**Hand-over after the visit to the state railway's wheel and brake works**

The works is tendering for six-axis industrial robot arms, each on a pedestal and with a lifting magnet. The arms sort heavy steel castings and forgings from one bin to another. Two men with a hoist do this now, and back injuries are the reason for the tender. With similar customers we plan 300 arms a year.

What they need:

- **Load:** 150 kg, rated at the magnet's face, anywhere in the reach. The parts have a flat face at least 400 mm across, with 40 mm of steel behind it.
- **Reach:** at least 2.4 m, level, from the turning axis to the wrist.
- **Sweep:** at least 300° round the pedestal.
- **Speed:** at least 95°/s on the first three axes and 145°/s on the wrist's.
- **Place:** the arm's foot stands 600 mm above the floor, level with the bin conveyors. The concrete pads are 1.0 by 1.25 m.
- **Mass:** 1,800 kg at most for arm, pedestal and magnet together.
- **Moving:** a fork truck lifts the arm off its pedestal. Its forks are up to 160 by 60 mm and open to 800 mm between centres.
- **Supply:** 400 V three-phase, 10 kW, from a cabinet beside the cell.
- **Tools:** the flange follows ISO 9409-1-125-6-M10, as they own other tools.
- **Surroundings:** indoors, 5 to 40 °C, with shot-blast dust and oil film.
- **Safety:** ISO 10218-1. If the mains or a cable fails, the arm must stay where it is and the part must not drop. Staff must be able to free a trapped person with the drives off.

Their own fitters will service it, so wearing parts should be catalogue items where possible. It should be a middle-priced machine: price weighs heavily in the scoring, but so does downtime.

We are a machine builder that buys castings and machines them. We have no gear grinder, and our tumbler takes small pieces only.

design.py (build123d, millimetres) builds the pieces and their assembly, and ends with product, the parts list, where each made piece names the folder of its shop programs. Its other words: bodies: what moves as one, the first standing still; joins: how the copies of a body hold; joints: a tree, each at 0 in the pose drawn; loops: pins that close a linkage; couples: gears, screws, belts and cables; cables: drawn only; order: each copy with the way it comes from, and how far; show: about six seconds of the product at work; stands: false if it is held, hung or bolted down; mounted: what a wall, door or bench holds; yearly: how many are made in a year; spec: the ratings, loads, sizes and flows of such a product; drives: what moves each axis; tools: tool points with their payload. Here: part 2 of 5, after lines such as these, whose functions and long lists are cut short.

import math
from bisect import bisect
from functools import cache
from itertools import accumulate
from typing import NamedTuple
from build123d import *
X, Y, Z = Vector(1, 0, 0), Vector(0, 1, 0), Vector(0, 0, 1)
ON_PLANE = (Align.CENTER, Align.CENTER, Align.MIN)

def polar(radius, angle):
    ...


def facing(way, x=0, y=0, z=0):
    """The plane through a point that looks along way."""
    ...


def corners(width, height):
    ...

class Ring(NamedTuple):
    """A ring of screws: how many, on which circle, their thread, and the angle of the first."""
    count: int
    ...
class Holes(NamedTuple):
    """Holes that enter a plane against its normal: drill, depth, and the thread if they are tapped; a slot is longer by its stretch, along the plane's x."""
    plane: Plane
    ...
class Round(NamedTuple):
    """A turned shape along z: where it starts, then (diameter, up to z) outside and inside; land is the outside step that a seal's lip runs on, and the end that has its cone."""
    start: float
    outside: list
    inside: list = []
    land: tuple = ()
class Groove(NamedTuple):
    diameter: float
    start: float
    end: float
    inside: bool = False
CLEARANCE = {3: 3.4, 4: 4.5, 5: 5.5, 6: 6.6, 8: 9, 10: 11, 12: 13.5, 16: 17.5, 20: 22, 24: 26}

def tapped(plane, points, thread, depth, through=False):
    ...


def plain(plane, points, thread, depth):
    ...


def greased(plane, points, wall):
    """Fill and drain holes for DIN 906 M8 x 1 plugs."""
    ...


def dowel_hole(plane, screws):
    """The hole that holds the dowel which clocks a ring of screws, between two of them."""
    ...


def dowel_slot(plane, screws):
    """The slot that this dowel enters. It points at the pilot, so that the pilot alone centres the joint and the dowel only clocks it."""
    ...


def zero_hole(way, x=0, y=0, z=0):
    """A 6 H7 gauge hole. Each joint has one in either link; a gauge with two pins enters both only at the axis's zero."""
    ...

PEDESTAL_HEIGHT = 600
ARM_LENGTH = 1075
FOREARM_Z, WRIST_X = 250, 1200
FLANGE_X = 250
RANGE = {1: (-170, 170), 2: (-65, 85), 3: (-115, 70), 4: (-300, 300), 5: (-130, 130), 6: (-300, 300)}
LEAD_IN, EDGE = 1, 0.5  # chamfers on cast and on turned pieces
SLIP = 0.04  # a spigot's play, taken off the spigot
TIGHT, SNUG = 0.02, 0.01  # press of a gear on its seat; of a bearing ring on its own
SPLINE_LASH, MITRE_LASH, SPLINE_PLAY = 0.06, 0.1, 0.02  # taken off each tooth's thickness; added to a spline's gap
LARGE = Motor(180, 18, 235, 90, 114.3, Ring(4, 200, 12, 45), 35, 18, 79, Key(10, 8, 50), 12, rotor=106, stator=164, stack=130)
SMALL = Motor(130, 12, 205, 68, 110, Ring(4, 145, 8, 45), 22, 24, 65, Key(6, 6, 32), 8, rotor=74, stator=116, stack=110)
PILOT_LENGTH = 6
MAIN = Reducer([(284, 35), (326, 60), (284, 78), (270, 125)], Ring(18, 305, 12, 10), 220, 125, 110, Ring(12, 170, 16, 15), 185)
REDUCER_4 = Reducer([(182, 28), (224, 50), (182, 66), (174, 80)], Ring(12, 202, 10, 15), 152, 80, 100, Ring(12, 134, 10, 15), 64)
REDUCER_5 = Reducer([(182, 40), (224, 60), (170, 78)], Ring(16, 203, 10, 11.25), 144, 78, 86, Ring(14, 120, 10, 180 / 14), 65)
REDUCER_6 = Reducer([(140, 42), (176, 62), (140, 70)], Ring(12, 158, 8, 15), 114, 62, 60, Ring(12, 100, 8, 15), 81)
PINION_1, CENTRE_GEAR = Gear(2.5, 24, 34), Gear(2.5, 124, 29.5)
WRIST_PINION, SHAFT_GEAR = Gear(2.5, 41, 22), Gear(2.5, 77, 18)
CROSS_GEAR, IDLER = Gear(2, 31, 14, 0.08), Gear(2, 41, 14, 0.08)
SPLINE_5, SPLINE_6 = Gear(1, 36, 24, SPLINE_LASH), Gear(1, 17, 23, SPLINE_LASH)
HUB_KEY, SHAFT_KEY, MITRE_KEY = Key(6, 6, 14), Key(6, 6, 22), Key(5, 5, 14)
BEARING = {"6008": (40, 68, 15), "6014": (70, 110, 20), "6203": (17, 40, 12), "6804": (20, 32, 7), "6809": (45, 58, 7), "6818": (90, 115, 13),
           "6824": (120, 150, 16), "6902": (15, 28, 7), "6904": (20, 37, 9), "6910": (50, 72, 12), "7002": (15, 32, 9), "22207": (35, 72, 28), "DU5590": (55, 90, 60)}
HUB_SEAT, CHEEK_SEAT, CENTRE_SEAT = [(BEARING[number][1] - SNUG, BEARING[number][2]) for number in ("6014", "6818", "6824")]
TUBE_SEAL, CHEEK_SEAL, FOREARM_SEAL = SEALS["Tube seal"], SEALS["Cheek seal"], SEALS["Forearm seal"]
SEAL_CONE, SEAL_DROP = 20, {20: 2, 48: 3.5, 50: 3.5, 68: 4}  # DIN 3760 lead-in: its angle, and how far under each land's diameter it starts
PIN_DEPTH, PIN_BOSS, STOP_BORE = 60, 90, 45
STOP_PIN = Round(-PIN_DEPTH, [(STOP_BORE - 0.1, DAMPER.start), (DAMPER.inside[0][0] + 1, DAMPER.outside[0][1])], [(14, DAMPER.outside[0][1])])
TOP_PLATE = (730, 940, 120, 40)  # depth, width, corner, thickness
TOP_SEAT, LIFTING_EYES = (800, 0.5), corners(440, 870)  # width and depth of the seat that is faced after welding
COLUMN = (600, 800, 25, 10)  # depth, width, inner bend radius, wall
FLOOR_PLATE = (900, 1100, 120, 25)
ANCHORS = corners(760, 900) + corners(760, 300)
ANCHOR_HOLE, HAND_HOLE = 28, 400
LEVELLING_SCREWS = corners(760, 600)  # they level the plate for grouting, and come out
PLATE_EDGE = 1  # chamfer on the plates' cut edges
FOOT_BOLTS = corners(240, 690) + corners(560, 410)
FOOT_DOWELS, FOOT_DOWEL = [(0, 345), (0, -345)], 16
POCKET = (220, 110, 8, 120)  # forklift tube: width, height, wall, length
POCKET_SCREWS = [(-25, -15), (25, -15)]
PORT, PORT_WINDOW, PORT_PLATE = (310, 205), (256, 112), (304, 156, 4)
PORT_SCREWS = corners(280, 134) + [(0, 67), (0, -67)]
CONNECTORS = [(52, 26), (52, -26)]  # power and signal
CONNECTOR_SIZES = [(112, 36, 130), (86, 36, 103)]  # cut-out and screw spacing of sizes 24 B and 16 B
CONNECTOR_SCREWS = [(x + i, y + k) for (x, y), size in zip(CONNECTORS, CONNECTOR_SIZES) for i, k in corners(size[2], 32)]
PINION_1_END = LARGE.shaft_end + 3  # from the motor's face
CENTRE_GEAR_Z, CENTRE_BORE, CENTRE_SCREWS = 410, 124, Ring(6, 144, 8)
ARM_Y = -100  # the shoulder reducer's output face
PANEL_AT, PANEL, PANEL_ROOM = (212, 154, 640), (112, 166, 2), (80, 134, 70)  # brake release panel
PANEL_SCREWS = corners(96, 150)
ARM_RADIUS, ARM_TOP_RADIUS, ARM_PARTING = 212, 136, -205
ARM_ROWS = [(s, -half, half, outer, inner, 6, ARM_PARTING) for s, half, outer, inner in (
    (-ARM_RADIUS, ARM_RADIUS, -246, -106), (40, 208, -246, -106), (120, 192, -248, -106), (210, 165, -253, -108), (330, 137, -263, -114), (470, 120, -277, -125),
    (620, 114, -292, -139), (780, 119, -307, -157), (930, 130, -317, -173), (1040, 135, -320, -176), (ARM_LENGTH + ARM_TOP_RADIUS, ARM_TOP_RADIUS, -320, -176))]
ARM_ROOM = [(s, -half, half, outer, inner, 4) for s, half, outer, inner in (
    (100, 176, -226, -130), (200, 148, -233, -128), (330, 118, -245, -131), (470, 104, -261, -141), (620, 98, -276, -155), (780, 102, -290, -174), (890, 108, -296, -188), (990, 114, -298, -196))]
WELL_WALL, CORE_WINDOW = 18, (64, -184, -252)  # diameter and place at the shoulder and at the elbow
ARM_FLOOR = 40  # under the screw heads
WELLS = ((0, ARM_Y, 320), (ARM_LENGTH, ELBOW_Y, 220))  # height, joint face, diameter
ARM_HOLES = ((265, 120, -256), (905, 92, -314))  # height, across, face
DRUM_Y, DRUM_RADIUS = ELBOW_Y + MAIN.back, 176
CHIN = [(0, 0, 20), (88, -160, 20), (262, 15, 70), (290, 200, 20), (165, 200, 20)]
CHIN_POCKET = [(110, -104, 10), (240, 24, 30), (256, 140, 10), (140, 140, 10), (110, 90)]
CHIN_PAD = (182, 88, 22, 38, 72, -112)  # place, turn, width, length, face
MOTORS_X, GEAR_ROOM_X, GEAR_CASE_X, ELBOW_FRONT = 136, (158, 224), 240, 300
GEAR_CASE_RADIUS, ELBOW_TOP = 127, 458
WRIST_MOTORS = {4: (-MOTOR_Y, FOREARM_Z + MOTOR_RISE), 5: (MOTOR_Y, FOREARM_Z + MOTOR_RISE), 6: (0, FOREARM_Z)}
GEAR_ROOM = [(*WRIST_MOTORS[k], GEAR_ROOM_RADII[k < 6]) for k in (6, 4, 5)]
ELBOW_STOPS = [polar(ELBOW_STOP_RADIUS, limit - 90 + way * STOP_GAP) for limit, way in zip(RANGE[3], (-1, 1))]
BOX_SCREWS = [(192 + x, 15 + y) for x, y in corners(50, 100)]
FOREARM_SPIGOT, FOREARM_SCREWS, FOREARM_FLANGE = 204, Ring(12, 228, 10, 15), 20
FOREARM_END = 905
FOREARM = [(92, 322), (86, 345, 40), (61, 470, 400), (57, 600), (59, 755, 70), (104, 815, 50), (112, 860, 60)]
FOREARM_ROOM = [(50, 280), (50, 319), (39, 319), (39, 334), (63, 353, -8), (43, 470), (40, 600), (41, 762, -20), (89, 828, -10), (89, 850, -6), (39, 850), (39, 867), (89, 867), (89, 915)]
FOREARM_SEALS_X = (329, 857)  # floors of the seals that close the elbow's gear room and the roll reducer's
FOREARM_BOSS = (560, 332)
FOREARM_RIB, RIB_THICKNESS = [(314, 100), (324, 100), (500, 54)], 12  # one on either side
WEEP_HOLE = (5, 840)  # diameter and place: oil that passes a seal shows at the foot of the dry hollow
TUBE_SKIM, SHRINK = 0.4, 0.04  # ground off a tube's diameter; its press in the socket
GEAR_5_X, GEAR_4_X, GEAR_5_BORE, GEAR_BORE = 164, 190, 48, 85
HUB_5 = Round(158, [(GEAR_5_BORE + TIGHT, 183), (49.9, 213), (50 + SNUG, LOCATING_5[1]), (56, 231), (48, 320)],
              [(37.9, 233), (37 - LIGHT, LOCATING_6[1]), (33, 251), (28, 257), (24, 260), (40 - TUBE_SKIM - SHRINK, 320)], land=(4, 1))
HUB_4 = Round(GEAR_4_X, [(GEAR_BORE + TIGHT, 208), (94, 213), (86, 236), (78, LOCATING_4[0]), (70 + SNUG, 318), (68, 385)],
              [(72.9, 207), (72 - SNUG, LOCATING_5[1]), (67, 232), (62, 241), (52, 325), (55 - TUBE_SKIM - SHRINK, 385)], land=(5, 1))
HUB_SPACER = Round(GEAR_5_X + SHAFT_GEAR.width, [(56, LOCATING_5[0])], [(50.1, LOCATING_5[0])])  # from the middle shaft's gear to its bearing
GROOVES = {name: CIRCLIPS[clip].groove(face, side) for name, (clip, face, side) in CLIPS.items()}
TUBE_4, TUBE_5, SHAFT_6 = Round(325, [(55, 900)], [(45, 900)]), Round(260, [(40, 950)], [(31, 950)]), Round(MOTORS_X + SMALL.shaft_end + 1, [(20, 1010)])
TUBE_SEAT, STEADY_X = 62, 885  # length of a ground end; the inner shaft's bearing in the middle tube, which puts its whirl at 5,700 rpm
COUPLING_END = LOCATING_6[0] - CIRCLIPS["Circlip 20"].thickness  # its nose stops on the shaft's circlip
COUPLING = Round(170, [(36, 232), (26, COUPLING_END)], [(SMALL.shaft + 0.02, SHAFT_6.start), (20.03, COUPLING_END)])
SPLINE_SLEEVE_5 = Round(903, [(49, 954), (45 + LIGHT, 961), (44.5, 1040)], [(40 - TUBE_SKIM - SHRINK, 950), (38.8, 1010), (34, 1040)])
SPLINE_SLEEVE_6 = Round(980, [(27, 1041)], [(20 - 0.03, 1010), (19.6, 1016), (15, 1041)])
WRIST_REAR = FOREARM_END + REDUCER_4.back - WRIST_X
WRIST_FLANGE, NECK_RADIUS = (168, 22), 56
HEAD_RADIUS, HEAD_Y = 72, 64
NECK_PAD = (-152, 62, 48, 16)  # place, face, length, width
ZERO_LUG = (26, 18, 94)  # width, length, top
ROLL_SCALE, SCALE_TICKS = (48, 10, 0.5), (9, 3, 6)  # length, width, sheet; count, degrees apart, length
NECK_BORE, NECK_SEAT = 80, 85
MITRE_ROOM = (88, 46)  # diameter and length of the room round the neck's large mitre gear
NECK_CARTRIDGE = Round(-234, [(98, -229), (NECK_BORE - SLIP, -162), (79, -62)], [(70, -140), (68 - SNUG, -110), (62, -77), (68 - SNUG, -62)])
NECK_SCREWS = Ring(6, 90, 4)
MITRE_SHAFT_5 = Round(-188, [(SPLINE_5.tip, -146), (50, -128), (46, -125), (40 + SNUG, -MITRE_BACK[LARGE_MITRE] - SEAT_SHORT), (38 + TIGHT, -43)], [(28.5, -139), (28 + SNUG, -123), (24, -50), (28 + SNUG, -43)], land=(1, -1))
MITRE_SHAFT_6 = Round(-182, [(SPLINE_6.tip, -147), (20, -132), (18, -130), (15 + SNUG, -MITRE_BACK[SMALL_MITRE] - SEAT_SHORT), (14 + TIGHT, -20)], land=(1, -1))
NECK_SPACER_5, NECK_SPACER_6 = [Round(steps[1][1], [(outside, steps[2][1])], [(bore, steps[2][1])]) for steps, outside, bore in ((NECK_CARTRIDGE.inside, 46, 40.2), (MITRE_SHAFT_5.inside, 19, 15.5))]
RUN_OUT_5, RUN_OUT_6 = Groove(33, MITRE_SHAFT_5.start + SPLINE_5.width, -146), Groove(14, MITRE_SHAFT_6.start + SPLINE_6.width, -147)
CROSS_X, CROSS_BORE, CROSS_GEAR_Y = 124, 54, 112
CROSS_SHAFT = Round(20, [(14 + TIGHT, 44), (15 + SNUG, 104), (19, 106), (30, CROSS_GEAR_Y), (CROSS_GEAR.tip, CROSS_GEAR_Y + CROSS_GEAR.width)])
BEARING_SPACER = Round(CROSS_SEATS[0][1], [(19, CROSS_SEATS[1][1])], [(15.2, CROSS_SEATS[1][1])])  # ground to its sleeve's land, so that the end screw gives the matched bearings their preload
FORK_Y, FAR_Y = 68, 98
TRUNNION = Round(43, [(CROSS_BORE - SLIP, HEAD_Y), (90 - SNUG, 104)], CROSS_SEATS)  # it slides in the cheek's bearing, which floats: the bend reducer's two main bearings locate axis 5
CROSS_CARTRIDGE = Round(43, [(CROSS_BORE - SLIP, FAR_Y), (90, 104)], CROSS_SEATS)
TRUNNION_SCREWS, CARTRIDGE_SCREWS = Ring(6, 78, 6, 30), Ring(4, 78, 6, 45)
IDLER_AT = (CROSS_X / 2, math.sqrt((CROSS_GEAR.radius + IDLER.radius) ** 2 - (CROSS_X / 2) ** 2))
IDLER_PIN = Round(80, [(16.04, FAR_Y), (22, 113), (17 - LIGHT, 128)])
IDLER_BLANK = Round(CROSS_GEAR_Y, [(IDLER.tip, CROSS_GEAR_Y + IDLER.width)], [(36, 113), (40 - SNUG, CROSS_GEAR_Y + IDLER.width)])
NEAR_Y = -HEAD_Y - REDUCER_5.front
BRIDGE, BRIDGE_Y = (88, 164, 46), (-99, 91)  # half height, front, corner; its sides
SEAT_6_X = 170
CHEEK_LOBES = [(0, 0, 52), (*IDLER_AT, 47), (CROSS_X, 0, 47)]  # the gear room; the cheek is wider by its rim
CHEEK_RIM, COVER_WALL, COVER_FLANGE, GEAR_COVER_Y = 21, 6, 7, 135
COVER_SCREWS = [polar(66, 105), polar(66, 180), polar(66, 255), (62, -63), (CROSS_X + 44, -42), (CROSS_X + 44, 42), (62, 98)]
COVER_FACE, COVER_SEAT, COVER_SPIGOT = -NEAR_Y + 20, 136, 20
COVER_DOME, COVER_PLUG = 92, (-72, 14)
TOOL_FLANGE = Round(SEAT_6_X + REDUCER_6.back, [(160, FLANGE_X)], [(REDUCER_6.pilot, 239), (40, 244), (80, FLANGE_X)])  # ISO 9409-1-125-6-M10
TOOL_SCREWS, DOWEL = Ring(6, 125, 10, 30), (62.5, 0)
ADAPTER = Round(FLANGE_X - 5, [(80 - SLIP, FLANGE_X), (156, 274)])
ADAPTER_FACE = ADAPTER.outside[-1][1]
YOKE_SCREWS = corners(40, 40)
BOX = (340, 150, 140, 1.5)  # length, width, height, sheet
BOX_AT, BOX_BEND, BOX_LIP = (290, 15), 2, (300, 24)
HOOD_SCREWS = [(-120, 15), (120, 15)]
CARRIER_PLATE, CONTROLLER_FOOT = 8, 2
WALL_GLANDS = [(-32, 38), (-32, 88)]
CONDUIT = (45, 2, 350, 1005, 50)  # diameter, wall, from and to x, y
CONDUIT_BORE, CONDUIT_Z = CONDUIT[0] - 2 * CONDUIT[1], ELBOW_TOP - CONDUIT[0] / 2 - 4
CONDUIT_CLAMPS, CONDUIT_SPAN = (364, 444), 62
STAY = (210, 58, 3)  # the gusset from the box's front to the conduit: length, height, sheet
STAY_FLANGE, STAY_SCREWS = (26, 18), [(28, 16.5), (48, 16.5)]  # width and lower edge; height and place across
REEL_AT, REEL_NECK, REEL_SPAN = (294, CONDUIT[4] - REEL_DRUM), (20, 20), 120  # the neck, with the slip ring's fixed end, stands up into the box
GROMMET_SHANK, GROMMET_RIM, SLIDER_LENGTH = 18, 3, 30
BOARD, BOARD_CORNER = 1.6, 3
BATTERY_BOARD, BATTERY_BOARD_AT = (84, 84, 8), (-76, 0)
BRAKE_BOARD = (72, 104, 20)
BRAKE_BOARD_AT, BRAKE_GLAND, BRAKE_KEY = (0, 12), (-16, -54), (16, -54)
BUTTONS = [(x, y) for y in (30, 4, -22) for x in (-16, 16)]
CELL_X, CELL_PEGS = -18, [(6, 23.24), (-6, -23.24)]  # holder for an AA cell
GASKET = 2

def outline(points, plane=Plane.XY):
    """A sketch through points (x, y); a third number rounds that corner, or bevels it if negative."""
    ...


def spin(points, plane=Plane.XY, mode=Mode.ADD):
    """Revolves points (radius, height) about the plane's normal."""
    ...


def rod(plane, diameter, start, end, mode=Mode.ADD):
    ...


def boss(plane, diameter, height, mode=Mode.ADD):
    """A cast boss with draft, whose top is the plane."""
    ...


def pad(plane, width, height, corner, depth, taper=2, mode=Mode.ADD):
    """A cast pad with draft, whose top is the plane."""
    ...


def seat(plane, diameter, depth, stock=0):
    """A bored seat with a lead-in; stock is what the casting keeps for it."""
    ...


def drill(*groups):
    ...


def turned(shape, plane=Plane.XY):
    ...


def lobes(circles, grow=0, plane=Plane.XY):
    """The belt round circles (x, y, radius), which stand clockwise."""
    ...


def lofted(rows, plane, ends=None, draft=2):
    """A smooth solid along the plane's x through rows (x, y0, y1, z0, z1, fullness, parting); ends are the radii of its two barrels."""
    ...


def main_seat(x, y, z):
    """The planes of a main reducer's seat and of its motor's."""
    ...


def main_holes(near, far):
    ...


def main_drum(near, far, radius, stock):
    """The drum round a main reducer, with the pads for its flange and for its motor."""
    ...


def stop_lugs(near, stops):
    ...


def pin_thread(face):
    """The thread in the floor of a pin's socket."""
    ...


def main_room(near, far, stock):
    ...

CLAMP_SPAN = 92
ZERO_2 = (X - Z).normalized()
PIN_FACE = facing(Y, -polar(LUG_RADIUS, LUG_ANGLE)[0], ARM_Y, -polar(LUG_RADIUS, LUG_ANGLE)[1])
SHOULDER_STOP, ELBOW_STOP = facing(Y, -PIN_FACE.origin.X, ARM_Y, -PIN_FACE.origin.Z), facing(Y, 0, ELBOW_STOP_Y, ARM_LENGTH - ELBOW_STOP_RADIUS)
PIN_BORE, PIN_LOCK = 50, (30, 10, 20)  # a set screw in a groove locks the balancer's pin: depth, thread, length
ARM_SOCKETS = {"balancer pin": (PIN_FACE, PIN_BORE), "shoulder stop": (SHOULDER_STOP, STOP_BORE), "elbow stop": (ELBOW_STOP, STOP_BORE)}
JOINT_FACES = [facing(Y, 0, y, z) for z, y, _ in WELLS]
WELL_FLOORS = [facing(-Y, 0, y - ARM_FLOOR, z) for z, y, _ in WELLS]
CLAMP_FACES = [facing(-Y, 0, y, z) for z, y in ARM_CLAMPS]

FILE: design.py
ARM_DRILLINGS = {
    **{f"grease {k}": greased(floor.offset(-8), [(0, 0)], 16) for k, floor in enumerate(WELL_FLOORS)},
    **{f"carrier {k}": plain(floor, MAIN.carrier_screws.points, 16, ARM_FLOOR) for k, floor in enumerate(WELL_FLOORS)},
    **{f"clamp {k}": tapped(face, [(CLAMP_SPAN / 2, 0), (-CLAMP_SPAN / 2, 0)], 6, 13) for k, face in enumerate(CLAMP_FACES)},
    **{f"fitting {k}": tapped(facing(-Y, 0, y, z), [(x, 0), (-x, 0)], 12, 16) for k, (z, x, y) in enumerate(ARM_HOLES)},
    **{f"dowel {k}": dowel_slot(face, MAIN.carrier_screws) for k, face in enumerate(JOINT_FACES)},
    "shoulder stop": pin_thread(SHOULDER_STOP),
    "elbow stop": pin_thread(ELBOW_STOP),
    "pin lock": tapped(facing(-X, *(PIN_FACE.origin - Vector(PIN_BOSS / 2 + 1, PIN_LOCK[0]))), [(0, 0)], PIN_LOCK[1], (PIN_BOSS - PIN_BORE) / 2 + 2, through=True),
    "zero 2": zero_hole(ZERO_2, *(Y * (ARM_PARTING + 10) + ZERO_2 * ARM_RADIUS)),
    "zero 3": zero_hole(-X, -ARM_TOP_RADIUS, ARM_PARTING - 10, ARM_LENGTH),
}


@cache
def arm_skin():
    return lofted(ARM_ROWS, Plane.ZX, (ARM_RADIUS, ARM_TOP_RADIUS))


@cache
def arm_room():
    with BuildPart() as room:
        add(lofted(ARM_ROOM, Plane.ZX))
        for z, _, diameter in WELLS:
            rod(facing(-Y, z=z), diameter + 2 * WELL_WALL, 100, 330, Mode.SUBTRACT)
        for (z, _, diameter), y, along in zip(WELLS, CORE_WINDOW[1:], (Z, -Z)):
            rod(facing(along, y=y, z=z), CORE_WINDOW[0], diameter / 2 - 30, diameter / 2 + 50)
        spin([(0, 0), (PIN_BOSS / 2, 0), (PIN_BOSS / 2, -PIN_DEPTH - 8, 12), (22, -PIN_DEPTH - 42, 8), (0, -PIN_DEPTH - 42)], ELBOW_STOP, Mode.SUBTRACT)
    return room.part


def well(floor, diameter, stock):
    """The section of a well in the arm's outer face, with the raised seat of the carrier's screws."""
    r = diameter / 2
    return [(0, -8), (66, -8), (68, stock), (100, stock), (101, -2), (r - 5, -2, -3), (r, 112), (r, 130), (0, 130)]


def make_lower_arm(stock=0, cored=True):
    with BuildPart() as arm:
        add(arm_skin())
        for face in JOINT_FACES:
            boss(face.offset(stock), MAIN.carrier + 4 - stock / 12.5, 26 + stock)
        for face in (PIN_FACE, SHOULDER_STOP):
            boss(face.offset(stock), PIN_BOSS - stock / 12.5, ARM_Y - ARM_PARTING + stock)
        boss(ELBOW_STOP.offset(stock), PIN_BOSS - stock / 12.5, 18 + stock)
        for face in CLAMP_FACES:
            pad(face, CLAMP_SPAN + 22, 30, 10, 16)
        if cored:
            add(arm_room(), mode=Mode.SUBTRACT)
            for floor, (_, _, diameter) in zip(WELL_FLOORS, WELLS):
                spin(well(floor, diameter, stock), floor, Mode.SUBTRACT)
        for face in JOINT_FACES:
            spin([(0, 6), (52, 6), (51, -16), (0, -16)], face, Mode.SUBTRACT)
        for face, bore in ARM_SOCKETS.values():
            seat(face, bore, PIN_DEPTH, stock)
        if not stock:
            for face in JOINT_FACES:
                seat(face, MAIN.pilot, PILOT_LENGTH + 1)
            drill(*ARM_DRILLINGS.values())
    return arm.part


ELBOW_SEAT, ELBOW_MOTOR = main_seat(0, DRUM_Y, 0)
ELBOW_FACE, ELBOW_ROOF = facing(X, ELBOW_FRONT, 0, FOREARM_Z), facing(Z, z=ELBOW_TOP)
WRIST_MOTOR_SEATS = {k: facing(-X, MOTORS_X, y, z) for k, (y, z) in WRIST_MOTORS.items()}
FILLER = facing(-Y, 200, -140, 360)
DRAIN = Plane(Vector(193, 0, FOREARM_Z) + Vector(0, *polar(GEAR_CASE_RADIUS - 3, -60)), X, (0, *polar(1, -60)))
SPLITTER_FACE, SPLITTER_SCREWS = facing(-X, MOTORS_X + 5, -98, 262), [(0, 34), (0, -34)]
ELBOW_CLAMP = Plane((226, -130, 192), x_dir=(0.5, 0, math.sqrt(0.75)), z_dir=-Y)
ELBOW_HOLES = {
    **main_holes(ELBOW_SEAT, ELBOW_MOTOR),
    "zero 3": zero_hole(-X, -DRUM_RADIUS, -20),
    "dowel": dowel_hole(ELBOW_FACE, FOREARM_SCREWS),
    "forearm": tapped(ELBOW_FACE, FOREARM_SCREWS.points, 10, 18),
    **{f"motor {k}": tapped(face, SMALL.screws.points, 8, 15) for k, face in WRIST_MOTOR_SEATS.items()},
    "box": tapped(ELBOW_ROOF, BOX_SCREWS, 8, 10.5),
    "filler": greased(FILLER, [(0, 0)], 30),
    "drain": greased(DRAIN, [(0, 0)], 23),
    "splitter": tapped(SPLITTER_FACE, SPLITTER_SCREWS, 6, 12)._replace(depth=14.5),  # drilled short, to keep a floor under the point
    "clamp": tapped(ELBOW_CLAMP, [(CLAMP_SPAN / 2, 0), (-CLAMP_SPAN / 2, 0)], 6, 13),
}


def chin():
    """The web from the drum up under the gear case."""
    with BuildPart() as web:
        extrude(outline(CHIN, facing(-Y, y=26)), amount=126, dir=-Y)
        fillet(web.edges().group_by(Axis.Y)[0] + web.edges().group_by(Axis.Y)[-1], 12)
        extrude(outline(CHIN_POCKET, facing(-Y, y=26)), amount=104, dir=-Y, mode=Mode.SUBTRACT)
    return web.part


def make_elbow_housing(stock=0):
    with BuildPart() as elbow:
        extrude(lobes([(0, FOREARM_Z, GEAR_CASE_RADIUS - 3), (-108, ELBOW_TOP - 35, 30), (108, ELBOW_TOP - 35, 30)], plane=Plane.YZ.offset(MOTORS_X + 5)), amount=GEAR_CASE_X - MOTORS_X - 5, dir=X)
        fillet(elbow.edges().group_by(Axis.X)[-1], 16)
        spin([(0, -90), (GEAR_CASE_RADIUS, -90), (GEAR_CASE_RADIUS, stock), (0, stock)], ELBOW_FACE)
        main_drum(ELBOW_SEAT, ELBOW_MOTOR, DRUM_RADIUS, stock)
        add(chin())
        pad(facing(-Y, CHIN_PAD[0], CHIN_PAD[5], CHIN_PAD[1]).rotated((0, -CHIN_PAD[2], 0)), *CHIN_PAD[3:5], 8, 14, 5)
        stop_lugs(ELBOW_SEAT, ELBOW_STOPS)
        for face in WRIST_MOTOR_SEATS.values():
            pad(face.offset(stock), SMALL.flange + 4, SMALL.flange + 4, 20, 12 + stock, 0)
        pad(facing(Z, 192, 15, ELBOW_TOP), 76, 130, 10, 10, 0)
        boss(FILLER, 30, 14)
        pad(ELBOW_CLAMP, CLAMP_SPAN + 22, 28, 10, 40)
        extrude(lobes(GEAR_ROOM, plane=Plane.YZ.offset(GEAR_ROOM_X[0])), amount=GEAR_ROOM_X[1] - GEAR_ROOM_X[0], dir=X, mode=Mode.SUBTRACT)  # gear room
        rod(ELBOW_FACE, FOREARM_SPIGOT + 3, GEAR_ROOM_X[0] + 8 - ELBOW_FRONT, -30, Mode.SUBTRACT)
        seat(ELBOW_FACE, FOREARM_SPIGOT, 40, stock)
        for face in WRIST_MOTOR_SEATS.values():
            seat(face, SMALL.pilot, GEAR_ROOM_X[0] - MOTORS_X + 1 + stock, stock)
        main_room(ELBOW_SEAT, ELBOW_MOTOR, stock)
        if not stock:
            drill(*ELBOW_HOLES.values())
    return elbow.part


ALONG_X = facing(X)
FOREARM_REAR, FOREARM_FRONT = facing(-X, ELBOW_FRONT - 10), facing(X, FOREARM_END)
FOREARM_HEADS = facing(X, ELBOW_FRONT + FOREARM_FLANGE)
FOREARM_SEAL_FACES = [facing(X * k, x + k * FOREARM_SEAL[2]) for k, x in zip((-1, 1), FOREARM_SEALS_X)]
FOREARM_HOLES = {
    "flange": plain(FOREARM_REAR.offset(-10), FOREARM_SCREWS.points, 10, FOREARM_FLANGE),
    "retainer": tapped(FOREARM_REAR, Ring(3, BEARING["6014"][1] + 16, 6, 90).points, 6, 16),  # three washers overlap the bearing's outer ring
    "case": tapped(FOREARM_FRONT, REDUCER_4.case_screws.points, 10, 22),
    "boss": tapped(facing(Z, FOREARM_BOSS[0], 0, FOREARM_BOSS[1] - FOREARM_Z), [(0, 0)], 10, 16),
    "dowel": dowel_slot(FOREARM_REAR.offset(-10), FOREARM_SCREWS),
    "zero 4": zero_hole(Z, FOREARM_END - 12, 0, REDUCER_4.flange / 2),
    "weep": Holes(facing(-Z, WEEP_HOLE[1], 0, -REDUCER_4.flange / 2), [(0, 0)], WEEP_HOLE[0], 26),
    **{name: greased(Plane((871, *polar(REDUCER_4.flange / 2, angle)), X, (0, *polar(1, angle))), [(0, 0)], 24) for name, angle in (("fill", 30), ("drain", 210))},
}


def make_forearm(stock=0):
    spigot, rear, front = (FOREARM_SPIGOT - SLIP) / 2 + stock, ELBOW_FRONT - 10 - stock, ELBOW_FRONT + FOREARM_FLANGE
    lead = [(spigot, rear)] if stock else [(spigot - LEAD_IN, rear), (spigot, rear + LEAD_IN)]
    flange = [(spigot, ELBOW_FRONT - stock), (GEAR_CASE_RADIUS - 2, ELBOW_FRONT - stock), (GEAR_CASE_RADIUS - 2, front + stock), (102, front + stock), (102, front - 2), (94, front - 2)]
    with BuildPart() as forearm:
        spin([(0, rear), *lead, *flange, *FOREARM[1:], (REDUCER_4.flange / 2, FOREARM_END + stock), (0, FOREARM_END + stock)], ALONG_X)
        boss(FOREARM_HOLES["boss"].plane, 30, 36)
        for side in (Z, -Z):
            extrude(outline([*FOREARM_RIB, *[(x, -y) for x, y in FOREARM_RIB[::-1]]], facing(side)).face(), amount=RIB_THICKNESS / 2, dir=side, taper=5)
        spin([(0, FOREARM_ROOM[0][1]), *FOREARM_ROOM, (0, FOREARM_ROOM[-1][1])], ALONG_X, Mode.SUBTRACT)
        if not stock:
            seat(FOREARM_REAR, *HUB_SEAT)
            seat(FOREARM_FRONT, REDUCER_4.spigot, 18)
            for face in FOREARM_SEAL_FACES:
                seat(face, *FOREARM_SEAL[1:])
            drill(*FOREARM_HOLES.values())
    return forearm.part


WRIST_FACE, HEAD_NEAR, HEAD_FAR = facing(-X, WRIST_REAR), facing(-Y, y=-HEAD_Y), facing(Y, y=HEAD_Y)
WRIST_HOLES = {
    "flange": plain(WRIST_FACE, REDUCER_4.carrier_screws.points, 10, WRIST_FLANGE[1]),
    "carrier": tapped(HEAD_NEAR, REDUCER_5.carrier_screws.points, 10, 17),
    "trunnion": tapped(HEAD_FAR, TRUNNION_SCREWS.points, 6, 12),
    "cartridge": tapped(facing(-X, NECK_CARTRIDGE.outside[0][1]), NECK_SCREWS.points, 4, 9),
    "dowel 4": dowel_slot(WRIST_FACE, REDUCER_4.carrier_screws),
    "dowel 5": dowel_slot(HEAD_NEAR, REDUCER_5.carrier_screws),
    "zero 4": zero_hole(Z, WRIST_REAR + WRIST_FLANGE[1] / 2, 0, ZERO_LUG[2]),
    "zero 5": zero_hole(Z, 0, -30, HEAD_RADIUS + 1),
    **{name: greased(facing(Z * k, 0, 10, k * (HEAD_RADIUS + 1)), [(0, 0)], 28) for name, k in (("fill", 1), ("drain", -1))},
}


def make_wrist_body(stock=0):
    radius, front = WRIST_FLANGE[0] / 2, WRIST_REAR + WRIST_FLANGE[1]
    with BuildPart() as wrist:
        spin([(0, WRIST_REAR - stock), (radius, WRIST_REAR - stock), (radius, front + stock), (NECK_RADIUS + 1, front + stock), (NECK_RADIUS + 1, front + 6), (NECK_RADIUS, front + 20), (NECK_RADIUS, 0), (0, 0)], ALONG_X)
        spin([(0, -HEAD_Y - stock), (HEAD_RADIUS, -HEAD_Y - stock), (HEAD_RADIUS + 1.2, 0), (HEAD_RADIUS, HEAD_Y + stock), (0, HEAD_Y + stock)], facing(Y))
        pad(facing(Z, *WRIST_HOLES["zero 4"].plane.origin), ZERO_LUG[1], ZERO_LUG[0], 4, 16, 0)
        pad(facing(-Y, NECK_PAD[0], -NECK_PAD[1]), *NECK_PAD[2:], 6, 10)
        rod(ALONG_X, NECK_BORE + 3, WRIST_REAR + NECK_SEAT, 0, Mode.SUBTRACT)
        rod(ALONG_X, MITRE_ROOM[0], -MITRE_ROOM[1], 0, Mode.SUBTRACT)
        rod(facing(Y), REDUCER_5.pilot + 6, -54, 46, Mode.SUBTRACT)
        seat(WRIST_FACE, NECK_BORE, NECK_SEAT + 1 + stock, stock)
        seat(HEAD_NEAR, REDUCER_5.pilot, 11 + stock, stock)
        seat(HEAD_FAR, CROSS_BORE, 19 + stock, stock)
        if not stock:
            seat(WRIST_FACE, REDUCER_4.pilot, NECK_CARTRIDGE.outside[0][1] - WRIST_REAR)
            drill(*WRIST_HOLES.values())
    return wrist.part


NEAR_FACE, FAR_FACE, SEAT_6 = facing(-Y, y=NEAR_Y), facing(Y, y=FAR_Y), facing(X, SEAT_6_X)
CROSS_FACE, IDLER_FACE = facing(Y, CROSS_X, FAR_Y), facing(Y, IDLER_AT[0], FAR_Y, -IDLER_AT[1])
BRIDGE_SLOPES = [Vector(math.cos(a), 0, math.sin(a)) for a in (k * math.radians(270 - RANGE[5][1]) for k in (1, -1))]  # the bridge's two faces toward the neck
BRIDGE_BACK = -CROSS_X * BRIDGE_SLOPES[0].X - NECK_RADIUS - 3
TILT_HOLES = {
    "case 5": tapped(NEAR_FACE, REDUCER_5.case_screws.points, 10, 21),
    "case 6": tapped(SEAT_6, REDUCER_6.case_screws.points, 8, 12),
    "cover": tapped(FAR_FACE, COVER_SCREWS, 5, 11),
    "cartridge": tapped(CROSS_FACE, CARTRIDGE_SCREWS.points, 6, 12),
    "idler": Holes(IDLER_FACE, [(0, 0)], 16, 21, reamed=True),
    "zero 5": zero_hole(Z, 0, (NEAR_Y - FORK_Y) / 2, REDUCER_5.flange / 2 + 1),
    "zero 6": zero_hole(-Y, CROSS_X + 24, BRIDGE_Y[0]),
    **{name: greased(Plane(Vector(CROSS_X, -20) + out * BRIDGE_BACK, Y, out), [(0, 0)], 8) for name, out in zip(("fill", "drain"), BRIDGE_SLOPES)},
}


def neck_sweep():
    """What the wrist body's neck sweeps between the cheeks."""
    slope = RANGE[5][1] - 90
    nose = CROSS_X - 36
    reach = (NECK_RADIUS + 3) / math.cos(math.radians(slope))
    rise = (nose - reach) / math.tan(math.radians(slope))
    far = reach + 130 * math.tan(math.radians(slope))
    return [(-130, -130), (far, -130), (nose, -rise), (nose, rise), (far, 130), (-130, 130)]


def make_tilt_housing(stock=0):
    half, front, corner = BRIDGE
    with BuildPart() as tilt:
        with BuildSketch(Plane.YZ.offset(30)):
            with Locations((sum(BRIDGE_Y) / 2, 0)):
                RectangleRounded(BRIDGE_Y[1] - BRIDGE_Y[0], 2 * half + 4, corner)
        extrude(amount=front - 30)
        fillet(tilt.edges().group_by(Axis.X)[-1], 4)
        rod(SEAT_6, REDUCER_6.flange, -12, stock)
        spin([(0, stock), (REDUCER_5.flange / 2, stock), (REDUCER_5.flange / 2 + 1, NEAR_Y + FORK_Y), (0, NEAR_Y + FORK_Y)], NEAR_FACE)
        extrude(lobes(CHEEK_LOBES, CHEEK_RIM, FAR_FACE.offset(stock)), amount=FAR_Y - FORK_Y + stock, dir=-Y)
        extrude(outline(neck_sweep(), Plane.XZ), amount=FORK_Y, both=True, mode=Mode.SUBTRACT)
        rod(CROSS_FACE, CROSS_BORE + 4, -FAR_Y - 58, 45 - FAR_Y, Mode.SUBTRACT)  # room of the mitre gears
        rod(SEAT_6, CROSS_BORE + 6, CROSS_X + 10 - SEAT_6_X, 6, Mode.SUBTRACT)
        seat(NEAR_FACE, REDUCER_5.case[0][0], -NEAR_Y - FORK_Y + 2 + stock, stock)
        seat(FAR_FACE, CHEEK_SEAL[1], FAR_Y - FORK_Y + 2 + stock, stock)
        seat(CROSS_FACE, CROSS_BORE, FAR_Y - 42 + stock, stock)
        rod(SEAT_6, REDUCER_6.flange + 2, stock, 40, Mode.SUBTRACT)
        seat(SEAT_6, REDUCER_6.spigot, 9, stock)
        if not stock:
            seat(FAR_FACE, *CHEEK_SEAT)
            drill(*TILT_HOLES.values())
    return tilt.part


# ---------------------------------------------------------------- pedestal, plates and sheet

PEDESTAL_HOLES = tapped(facing(Z), FOOT_BOLTS, 24, TOP_PLATE[3], through=True)
EYE_HOLES = tapped(facing(Z, z=TOP_SEAT[1]), LIFTING_EYES, 12, TOP_PLATE[3], through=True)
LEVELLING_HOLES = tapped(facing(Z, z=FLOOR_PLATE[3]), LEVELLING_SCREWS, 12, FLOOR_PLATE[3], through=True)
PEDESTAL_DOWELS = Holes(facing(Z), FOOT_DOWELS, FOOT_DOWEL, 20, reamed=True)


def plate(width, height, corner, thickness, holes=(), window=None):
    """A flat plate on z = 0 with round holes (points, diameter) and a window."""
    with BuildPart() as part:
        with BuildSketch():
            RectangleRounded(width, height, corner)
            for points, diameter in holes:
                with Locations(*points):
                    Circle(diameter / 2, mode=Mode.SUBTRACT)
            if window:
                RectangleRounded(*window, mode=Mode.SUBTRACT)
        extrude(amount=thickness)
    return part.part


def channel(width, height, radius, sheet, plane):
    """The section of a bent U whose back lies on y = 0."""
    half = width / 2
    return outline([(-half, height), (-half, 0, radius + sheet), (half, 0, radius + sheet), (half, height), (half - sheet, height), (half - sheet, sheet, radius), (sheet - half, sheet, radius), (sheet - half, height)], plane)


def make_floor_plate():
    with BuildPart() as floor:
        add(plate(*FLOOR_PLATE, [(ANCHORS, ANCHOR_HOLE), ([(0, 0)], HAND_HOLE)]))
        chamfer(floor.edges().group_by(Axis.Z)[-1], PLATE_EDGE)
        drill(LEVELLING_HOLES)
    return floor.part


WALL_HEIGHT = PEDESTAL_HEIGHT + TOP_SEAT[1] - TOP_PLATE[3] - FLOOR_PLATE[3]


def make_pedestal_wall():
    depth, width, radius, wall = COLUMN
    with BuildPart() as part:
        extrude(channel(width, depth / 2, radius, wall, Plane.XZ), amount=WALL_HEIGHT, dir=Y)
    return part.part


def make_pedestal_top():
    with BuildPart() as top:
        with BuildSketch(EYE_HOLES.plane):
            RectangleRounded(*TOP_PLATE[:3])
            Circle(HAND_HOLE / 2, mode=Mode.SUBTRACT)
        extrude(amount=-TOP_PLATE[3])
        chamfer(top.edges().group_by(Axis.Z)[0], PLATE_EDGE)
        chamfer(top.edges().group_by(Axis.Z)[-1], PLATE_EDGE + TOP_SEAT[1])
        Box(TOP_PLATE[0], *TOP_SEAT, align=ON_PLANE, mode=Mode.SUBTRACT)
        drill(PEDESTAL_HOLES, PEDESTAL_DOWELS, EYE_HOLES)
    return top.part


POCKET_HOLES = [plain(facing(Z, z=POCKET[2]), POCKET_SCREWS, 12, POCKET[2]), Holes(facing(Z, z=POCKET[1]), POCKET_SCREWS, 22, POCKET[2])]


def make_fork_pocket():
    width, height, wall, length = POCKET
    with BuildPart() as pocket:
        with BuildSketch(facing(X, z=height / 2)):
            RectangleRounded(width, height, 2 * wall)
            RectangleRounded(width - 2 * wall, height - 2 * wall, wall, mode=Mode.SUBTRACT)
        extrude(amount=length / 2, both=True)
        drill(*POCKET_HOLES)
    return pocket.part


def board_holes(board, at=(0, 0)):
    return [(at[0] + x, at[1] + y) for x, y in corners(board[0] - 10, board[1] - 10)]


PORT_HOLES = [(PORT_SCREWS, CLEARANCE[6]), (board_holes(BATTERY_BOARD, BATTERY_BOARD_AT), 4.2)]
CONNECTOR_TAPS = tapped(facing(Z, z=PORT_PLATE[2]), CONNECTOR_SCREWS, 4, PORT_PLATE[2], through=True)
PANEL_BUTTONS = [(x + BRAKE_BOARD_AT[0], y + BRAKE_BOARD_AT[1]) for x, y in BUTTONS]
PANEL_HOLES = [(PANEL_SCREWS, CLEARANCE[5]), ([*PANEL_BUTTONS, BRAKE_KEY, BRAKE_GLAND], 16.3), (board_holes(BRAKE_BOARD, BRAKE_BOARD_AT), 4.2)]
REEL_HOLE = (REEL_AT[0] - BOX_AT[0], REEL_AT[1] - BOX_AT[1])
CARRIER_HOLES = [([(x - BOX_AT[0], y - BOX_AT[1]) for x, y in BOX_SCREWS], CLEARANCE[8]), ([REEL_HOLE], REEL_NECK[0] + 0.6)]
CONDUIT_SCREWS = [(x - BOX_AT[0], CONDUIT[4] - BOX_AT[1] + k * CONDUIT_SPAN / 2) for x in CONDUIT_CLAMPS for k in (1, -1)]
REEL_SCREWS = [(REEL_HOLE[0], REEL_HOLE[1] + k * REEL_SPAN / 2) for k in (1, -1)]
CARRIER_TAPS = [tapped(facing(-Z), [(x, -y) for x, y in points], 6, CARRIER_PLATE, through=True) for points in (CONDUIT_SCREWS, REEL_SCREWS)]


def make_connector_plate():
    with BuildPart() as part:
        add(plate(*PORT_PLATE[:2], 8, PORT_PLATE[2], PORT_HOLES))
        with BuildSketch():
            for at, size in zip(CONNECTORS, CONNECTOR_SIZES):
                with Locations(at):
                    RectangleRounded(*size[:2], 3)
        extrude(amount=PORT_PLATE[2], mode=Mode.SUBTRACT)
        drill(CONNECTOR_TAPS)
    return part.part


def make_connector_gasket():
    return plate(*PORT_PLATE[:2], 8, GASKET, PORT_HOLES[:1], (*PORT_WINDOW, 14))


def make_brake_panel():
    return plate(*PANEL[:2], 8, PANEL[2], PANEL_HOLES)


def make_panel_gasket():
    return plate(*PANEL[:2], 8, GASKET, PANEL_HOLES[:1], (*PANEL_ROOM[:2], 8))


SCALE_RADIUS = REDUCER_4.case[0][0] / 2
TICK_ANGLES = [SCALE_TICKS[1] * (k - SCALE_TICKS[0] // 2) for k in range(SCALE_TICKS[0])]


def make_roll_scale():
    """The zero scale of axis 4, rolled about z; it is read against the lug on the wrist's flange."""
    length, width, sheet = ROLL_SCALE
    sweep = math.degrees(length / (SCALE_RADIUS + sheet / 2))
    with BuildPart() as strip:
        with BuildSketch(Plane.XZ.rotated((0, 0, -sweep / 2))), Locations((SCALE_RADIUS, 0)):
            Rectangle(sheet, width, align=Align.MIN)
        revolve(axis=Axis.Z, revolution_arc=sweep)
        with Locations(*[Rot(0, 0, angle) * Pos(SCALE_RADIUS + sheet, 0, 0) for angle in TICK_ANGLES]):
            Box(0.4, 0.3, SCALE_TICKS[2], align=ON_PLANE, mode=Mode.SUBTRACT)
    return strip.part


def make_battery_board():
    return plate(*BATTERY_BOARD[:2], BOARD_CORNER, BOARD, [(board_holes(BATTERY_BOARD), 3.2), ([(CELL_X + x, y) for x, y in CELL_PEGS], 2.64)])


def make_brake_board():
    return plate(*BRAKE_BOARD[:2], BOARD_CORNER, BOARD, [(board_holes(BRAKE_BOARD), 3.2)])


def make_box_carrier():
    with BuildPart() as carrier:
        add(plate(*BOX[:2], 6, CARRIER_PLATE, CARRIER_HOLES))
        drill(*CARRIER_TAPS)
    return carrier.part


TRAY_WIDTH, TRAY_HEIGHT = BOX[1] - 2 * BOX[3], BOX[2] - BOX[3] - BOX_BEND
TRAY_FLOOR, TRAY_RELIEF = TRAY_WIDTH - 2 * (BOX_BEND + BOX[3]), 8
STAY_FOOT = Plane((BOX_AT[0] + BOX[0] / 2, CONDUIT[4] + STAY[2] / 2, CONDUIT_Z + CONDUIT[0] / 2), x_dir=X, z_dir=-Y)
STAY_NUTS = [(STAY_FOOT.origin.Y - across - BOX_AT[1], STAY_FOOT.origin.Z + height - ELBOW_TOP - CARRIER_PLATE) for height, across in STAY_SCREWS]


def make_box_tray():
    length, _, _, sheet = BOX
    with BuildPart() as tray:
        extrude(channel(length, TRAY_HEIGHT, BOX_BEND, sheet, Plane.XZ), amount=TRAY_FLOOR / 2, both=True)
        with Locations(*[(k * (length - sheet) / 2, 0, TRAY_RELIEF) for k in (1, -1)]):
            Box(sheet, TRAY_WIDTH - 0.6, TRAY_HEIGHT - TRAY_RELIEF, align=ON_PLANE)
        extrude(channel(TRAY_WIDTH, BOX_LIP[1], BOX_BEND, sheet, Plane.YZ), amount=BOX_LIP[0] / 2, both=True)
        drill(*[Holes(facing(Z, z=sheet), points, diameter, sheet) for points, diameter in CARRIER_HOLES], Holes(Plane.YZ.offset(sheet - length / 2), WALL_GLANDS, 16.3, sheet))
        drill(Holes(Plane.XZ.offset(TRAY_WIDTH / 2), HOOD_SCREWS, 6.4, TRAY_WIDTH), Holes(Plane.YZ.offset(length / 2), STAY_NUTS, 6.4, sheet))
    return tray.part

def make_box_hood():
    length, width, height, sheet = BOX
    with BuildPart() as hood:
        extrude(channel(width, height, BOX_BEND, sheet, Plane.YZ), amount=length / 2, both=True)
        drill(plain(Plane.XZ.offset(width / 2), [(x, height - z) for x, z in HOOD_SCREWS], 5, width))
    return hood.part


CONDUIT_HOLE = plain(facing(X, CONDUIT[0] / 2, 0, CONDUIT[3] - CONDUIT[2] - GROMMET_SHANK / 2), [(0, 0)], 5, CONDUIT[1] + 1)  # for the screw that holds the hose's grommet


def make_conduit():
    diameter, wall, start, end, _ = CONDUIT
    with BuildPart() as conduit:
        with BuildSketch():
            Circle(diameter / 2)
            Circle(diameter / 2 - wall, mode=Mode.SUBTRACT)
        extrude(amount=end - start)
        drill(CONDUIT_HOLE)
    return conduit.part


STAY_WEB = [(2 * STAY[2], 0), (STAY[0], 0), (STAY[0], 4), (4 * STAY[2], STAY[1]), (2 * STAY[2], STAY[1])]


def make_conduit_stay():
    (_, height, sheet), (width, foot) = STAY, STAY_FLANGE
    with BuildPart() as stay:
        extrude(outline(STAY_WEB), amount=sheet, dir=Z)
        flange = [(3 * sheet, 0), (3 * sheet, sheet), (sheet, sheet, sheet), (sheet, width), (0, width), (0, 0, 2 * sheet)]
        extrude(outline(flange, facing(-Y, y=foot)), amount=height - foot, dir=Y)
        drill(plain(facing(X, sheet), STAY_SCREWS, 5, sheet))
    return stay.part


# ---------------------------------------------------------------- gears, shafts and turned pieces

def tooth_points(gear, spread=1):
    """One involute tooth about angle 0 as (height over the pitch circle, angle); spread is 1 / cos of a bevel's pitch angle."""
    r = gear.radius * spread
    base, root = r * math.cos(math.radians(20)), r - 1.25 * gear.module
    roll = lambda q: math.tan(math.acos(min(base / q, 1))) - math.acos(min(base / q, 1))
    half = lambda q: spread * math.degrees((math.pi * gear.module / 2 - gear.lash) / (2 * r) + roll(r) - roll(q))
    return [(q - r, half(q)) for q in sorted({root, max(root, base), r, r + gear.module})]


def teeth(gear, plane=Plane.XY):
    flank = [(gear.radius + h, a) for h, a in tooth_points(gear)]
    with BuildSketch(plane) as sketch:
        edges = []
        for k in range(gear.teeth):
            middle = 360 * k / gear.teeth
            up, down = ([Vector(polar(r, middle + way * a)) for r, a in flank] for way in (-1, 1))
            edges += [Edge.make_three_point_arc(*side[-3:]) for side in (up, down)] + [Edge.make_line(*side[:2]) for side in (up, down) if len(side) > 3]
            edges += [Edge.make_line(up[-1], down[-1]), Edge.make_line(down[0], polar(flank[0][0], middle + 360 / gear.teeth - flank[0][1]))]
        add(Face(Wire(edges)))
    return sketch.sketch


def hobbed(gear, start):
    """Cuts the tooth gaps in a turned blank."""
    plane = Plane.XY.offset(start - 0.01)
    with BuildSketch(plane) as gaps:
        Circle(gear.tip / 2 + 2)
        add(teeth(gear), mode=Mode.SUBTRACT)
    extrude(gaps.sketch, amount=gear.width + 0.02, dir=Z, mode=Mode.SUBTRACT)


def spline_section(spline):
    """The corners of the broach for an inner spline."""
    flank = [(spline.radius + h + 0.2 * (h > 0), a) for h, a in tooth_points(spline._replace(lash=-SPLINE_PLAY))]
    return [polar(r, 360 * k / spline.teeth + way * a) for k in range(spline.teeth) for way in (-1, 1) for r, a in flank[::-way]]


def key_shape(key, diameter, middle, play=0):
    """The sketch of a key on the floor of its seat, on the +x side of a shaft along z."""
    with BuildSketch(Plane((diameter / 2 - key.height / 2, 0, middle), x_dir=Z, z_dir=X)) as sketch:
        SlotOverall(key.length + play, key.width + play)
    return sketch.sketch


def keyseat(key, diameter, middle):
    extrude(key_shape(key, diameter, middle), amount=key.height, dir=X, mode=Mode.SUBTRACT)


def keyway_top(key, bore):
    return bore / 2 + key.height / 2 + 0.3


def keyway(key, bore, start, end):
    with Locations((keyway_top(key, bore) / 2, 0, start - 1)):
        Box(keyway_top(key, bore), key.width + 0.05, end - start + 2, align=ON_PLANE, mode=Mode.SUBTRACT)


def grooved(groove):
    r = groove.diameter / 2
    mouth = r - 3 if groove.inside else r + 3
    spin([(r, groove.start), (mouth, groove.start), (mouth, groove.end), (r, groove.end)], mode=Mode.SUBTRACT)


def lathe_part(shape, holes=(), keyseats=(), grooves=()):
    with BuildPart() as part:
        turned(shape)
        for groove in grooves:
            grooved(groove)
        for key in keyseats:
            keyseat(*key)
        drill(*holes)
    return part.part


def keyed_gear(blank, gear, start, key, bore):
    with BuildPart() as part:
        turned(blank)
        hobbed(gear, start)
        keyway(key, bore, blank.start, blank.outside[-1][1])
    return part.part


CABLE_TUBE = Round(-PILOT_LENGTH - 8, [(109, -PILOT_LENGTH), (104.8, 24), (TUBE_SEAL[0], 246)], [(90, 246)])
PINION_1_BLANK = Round(LARGE.shoulder, [(52, PINION_1_END - PINION_1.width), (PINION_1.tip, PINION_1_END)], [(LARGE.shaft, PINION_1_END)])
WRIST_PINION_LENGTH = GEAR_4_X + SHAFT_GEAR.width - MOTORS_X - SMALL.shoulder
WRIST_PINION_BLANK = Round(0, [(WRIST_PINION.tip, WRIST_PINION.width), (40, WRIST_PINION_LENGTH)], [(SMALL.shaft, WRIST_PINION_LENGTH)])
SHAFT_GEAR_BLANK, MIDDLE_GEAR_BLANK = [Round(0, [(SHAFT_GEAR.tip, SHAFT_GEAR.width)], [(bore, SHAFT_GEAR.width)]) for bore in (GEAR_BORE, GEAR_5_BORE)]
EYE_Z = 6  # from the arm's lug to the rod's bearing
BALANCER_PIN, PIN_GROOVE = Round(1 - PIN_DEPTH, [(PIN_BORE + 0.06, 0), (58, 3), (46, EYE_Z), (35 - SNUG, 33.6)]), Groove(46, -PIN_LOCK[0] - 5.5, -PIN_LOCK[0] + 5.5)
PIN_THREAD = tapped(facing(Z, z=BALANCER_PIN.outside[-1][1]), [(0, 0)], 12, 24)
MITRE_THREAD, CROSS_THREAD = tapped(facing(Z, z=MITRE_SHAFT_6.outside[-1][1]), [(0, 0)], 5, 11), tapped(facing(-Z, z=CROSS_SHAFT.start), [(0, 0)], 5, 11)
NECK_HOLES = plain(facing(-Z, z=NECK_CARTRIDGE.start), NECK_SCREWS.points, 4, NECK_CARTRIDGE.outside[0][1] - NECK_CARTRIDGE.start)
CENTRE_HOLES = plain(facing(Z, z=CENTRE_GEAR.width), CENTRE_SCREWS.points, 8, CENTRE_GEAR.width)
KEYS = {  # key, shaft diameter, middle
    "hub 4": (HUB_KEY, GEAR_BORE, GEAR_4_X + 9), "hub 5": (HUB_KEY, GEAR_5_BORE, GEAR_5_X + 9),
    "tube 4": (SHAFT_KEY, 55, 882), "shaft 6": (SHAFT_KEY, 20, 218),
    "input 5": (HUB_KEY, 38, 53 - HEAD_Y), "input 6": (MITRE_KEY, 14, TOOL_FLANGE.start - CROSS_X - 32),
    "mitre 5": (HUB_KEY, 38, -53), "mitre 6": (MITRE_KEY, 14, -32), "cross": (MITRE_KEY, 14, 32),
}
FLANGE_FACE = facing(Z, z=FLANGE_X)
FLANGE_HOLES = [tapped(FLANGE_FACE, TOOL_SCREWS.points, 10, 18, through=True), plain(FLANGE_FACE, REDUCER_6.carrier_screws.points, 8, 18), Holes(FLANGE_FACE, [DOWEL], 10, 18, reamed=True)]
FLANGE_COUNTERBORES = Holes(FLANGE_FACE, REDUCER_6.carrier_screws.points, 14, 9)
FLANGE_PIN_HOLES = [dowel_slot(facing(-Z, z=TOOL_FLANGE.start), REDUCER_6.carrier_screws), zero_hole(-X, -TOOL_FLANGE.outside[0][0] / 2, 0, (TOOL_FLANGE.start + FLANGE_X) / 2)]
ADAPTER_BACK = facing(-Z, z=ADAPTER.start)
ADAPTER_HOLES = [plain(facing(Z, z=ADAPTER_FACE), TOOL_SCREWS.points, 10, 24), plain(ADAPTER_BACK, YOKE_SCREWS, 10, 29), Holes(facing(Z, z=ADAPTER_FACE), [DOWEL], 10.03, 24, reamed=True)]
ADAPTER_COUNTERBORES = Holes(ADAPTER_BACK, YOKE_SCREWS, 17.5, 11)
COVER_HOLES = [plain(facing(Z, z=COVER_SEAT), REDUCER_5.case_screws.points, 10, COVER_SEAT - COVER_FACE), greased(facing(Z, z=170), [(0, 0)], 18), greased(facing(Z, z=160), [COVER_PLUG], 8)]
TRUNNION_HOLES = plain(facing(Z, z=104), TRUNNION_SCREWS.points, 6, 104 - HEAD_Y)
CARTRIDGE_HOLES = plain(facing(Z, z=104), CARTRIDGE_SCREWS.points, 6, 104 - FAR_Y)


def make_cable_tube():
    return lathe_part(CABLE_TUBE)


def make_turret_pinion():
    return keyed_gear(PINION_1_BLANK, PINION_1, PINION_1_END - PINION_1.width, LARGE.key, LARGE.shaft)


def make_centre_gear():
    with BuildPart() as gear:
        extrude(teeth(CENTRE_GEAR), amount=CENTRE_GEAR.width, dir=Z)
        Hole(CENTRE_BORE / 2)
        drill(CENTRE_HOLES)
    return gear.part


def make_balancer_pin():
    with BuildPart() as pin:
        turned(BALANCER_PIN)
        grooved(PIN_GROOVE)
        drill(PIN_THREAD)
    return pin.part


def make_stop_pin():
    return lathe_part(STOP_PIN)


def make_wrist_pinion():
    return keyed_gear(WRIST_PINION_BLANK, WRIST_PINION, 0, SMALL.key, SMALL.shaft)


def make_shaft_gear():
    return keyed_gear(SHAFT_GEAR_BLANK, SHAFT_GEAR, 0, HUB_KEY, GEAR_BORE)


def make_middle_gear():
    return keyed_gear(MIDDLE_GEAR_BLANK, SHAFT_GEAR, 0, HUB_KEY, GEAR_5_BORE)


HUB_4_GROOVES, HUB_5_GROOVES, SHAFT_6_GROOVES = [[groove for name, groove in GROOVES.items() if name.startswith(piece)] for piece in ("outer hub", "middle hub", "inner shaft")]


def make_outer_hub():
    return lathe_part(HUB_4, keyseats=[KEYS["hub 4"]], grooves=HUB_4_GROOVES)


def make_middle_hub():
    return lathe_part(HUB_5, keyseats=[KEYS["hub 5"]], grooves=HUB_5_GROOVES)


def make_hub_spacer():
    return lathe_part(HUB_SPACER)


def ground_ends(tube):
    """Points (radius, z) along the two ground ends of a tube, each with a taper that leads it in."""
    (diameter, end), = tube.outside
    r = (diameter - TUBE_SKIM) / 2
    return [[(r - 0.25, z), (r, z + 3 * k), (r, z + TUBE_SEAT * k), (diameter / 2, z + (TUBE_SEAT + 1) * k)][::k] for z, k in ((tube.start, 1), (end, -1))]


def drive_tube(tube):
    (bore, end), = tube.inside
    rear, front = ground_ends(tube)
    spin([(bore / 2, tube.start), *rear, *front, (bore / 2, end)])


def make_outer_shaft():
    with BuildPart() as shaft:
        drive_tube(TUBE_4)
        keyseat(*KEYS["tube 4"])
    return shaft.part


STEADY_SEAT = BEARING["6804"][1] - SNUG


def make_middle_shaft():
    with BuildPart() as shaft:
        drive_tube(TUBE_5)
        rod(Plane.XY, STEADY_SEAT, STEADY_X, TUBE_5.outside[0][1], Mode.SUBTRACT)
    return shaft.part


SHAFT_6_TIP = [(SHAFT_6.outside[0][0] / 2 - inset, SHAFT_6.outside[0][1] - back) for inset, back in ((0, 3), (SEAL_DROP[20] / 2, 0))]


def make_inner_shaft():
    (diameter, end), = SHAFT_6.outside
    with BuildPart() as shaft:
        spin([(0, SHAFT_6.start), (diameter / 2, SHAFT_6.start), *SHAFT_6_TIP, (0, end)])
        for groove in SHAFT_6_GROOVES:
            grooved(groove)
        keyseat(*KEYS["shaft 6"])
    return shaft.part


def spline_sleeve(shape, spline):
    with BuildPart() as sleeve:
        turned(shape)
        extrude(outline(spline_section(spline), Plane.XY.offset(shape.start)), amount=shape.outside[-1][1] - shape.start, dir=Z, mode=Mode.SUBTRACT)
    return sleeve.part


def make_middle_sleeve():
    return spline_sleeve(SPLINE_SLEEVE_5, SPLINE_5)


def make_inner_sleeve():
    return spline_sleeve(SPLINE_SLEEVE_6, SPLINE_6)


def make_coupling():
    with BuildPart() as coupling:
        turned(COUPLING)
        keyway(SHAFT_KEY, SMALL.shaft, COUPLING.start, COUPLING_END)
    return coupling.part


def make_neck_cartridge():
    return lathe_part(NECK_CARTRIDGE, [NECK_HOLES])


def make_hollow_mitre_shaft():
    with BuildPart() as shaft:
        turned(MITRE_SHAFT_5)
        grooved(RUN_OUT_5)
        hobbed(SPLINE_5, MITRE_SHAFT_5.start)
        keyseat(*KEYS["mitre 5"])
    return shaft.part


def make_inner_mitre_shaft():
    with BuildPart() as shaft:
        turned(MITRE_SHAFT_6)
        grooved(RUN_OUT_6)
        hobbed(SPLINE_6, MITRE_SHAFT_6.start)
        keyseat(*KEYS["mitre 6"])
        drill(MITRE_THREAD)
    return shaft.part


def make_outer_neck_spacer():
    return lathe_part(NECK_SPACER_5)


def make_inner_neck_spacer():
    return lathe_part(NECK_SPACER_6)


def make_trunnion():
    return lathe_part(TRUNNION, [TRUNNION_HOLES])


def make_cross_cartridge():
    return lathe_part(CROSS_CARTRIDGE, [CARTRIDGE_HOLES])


def make_cross_shaft():
    with BuildPart() as shaft:
        turned(CROSS_SHAFT)
        drill(CROSS_THREAD)
        hobbed(CROSS_GEAR, CROSS_GEAR_Y)
        keyseat(*KEYS["cross"])
    return shaft.part


def make_idler():
    with BuildPart() as idler:
        turned(IDLER_BLANK)
        hobbed(IDLER, CROSS_GEAR_Y)
    return idler.part


def make_idler_pin():
    return lathe_part(IDLER_PIN, grooves=[GROOVES["idler pin"]])


def make_bearing_spacer():
    return lathe_part(BEARING_SPACER)
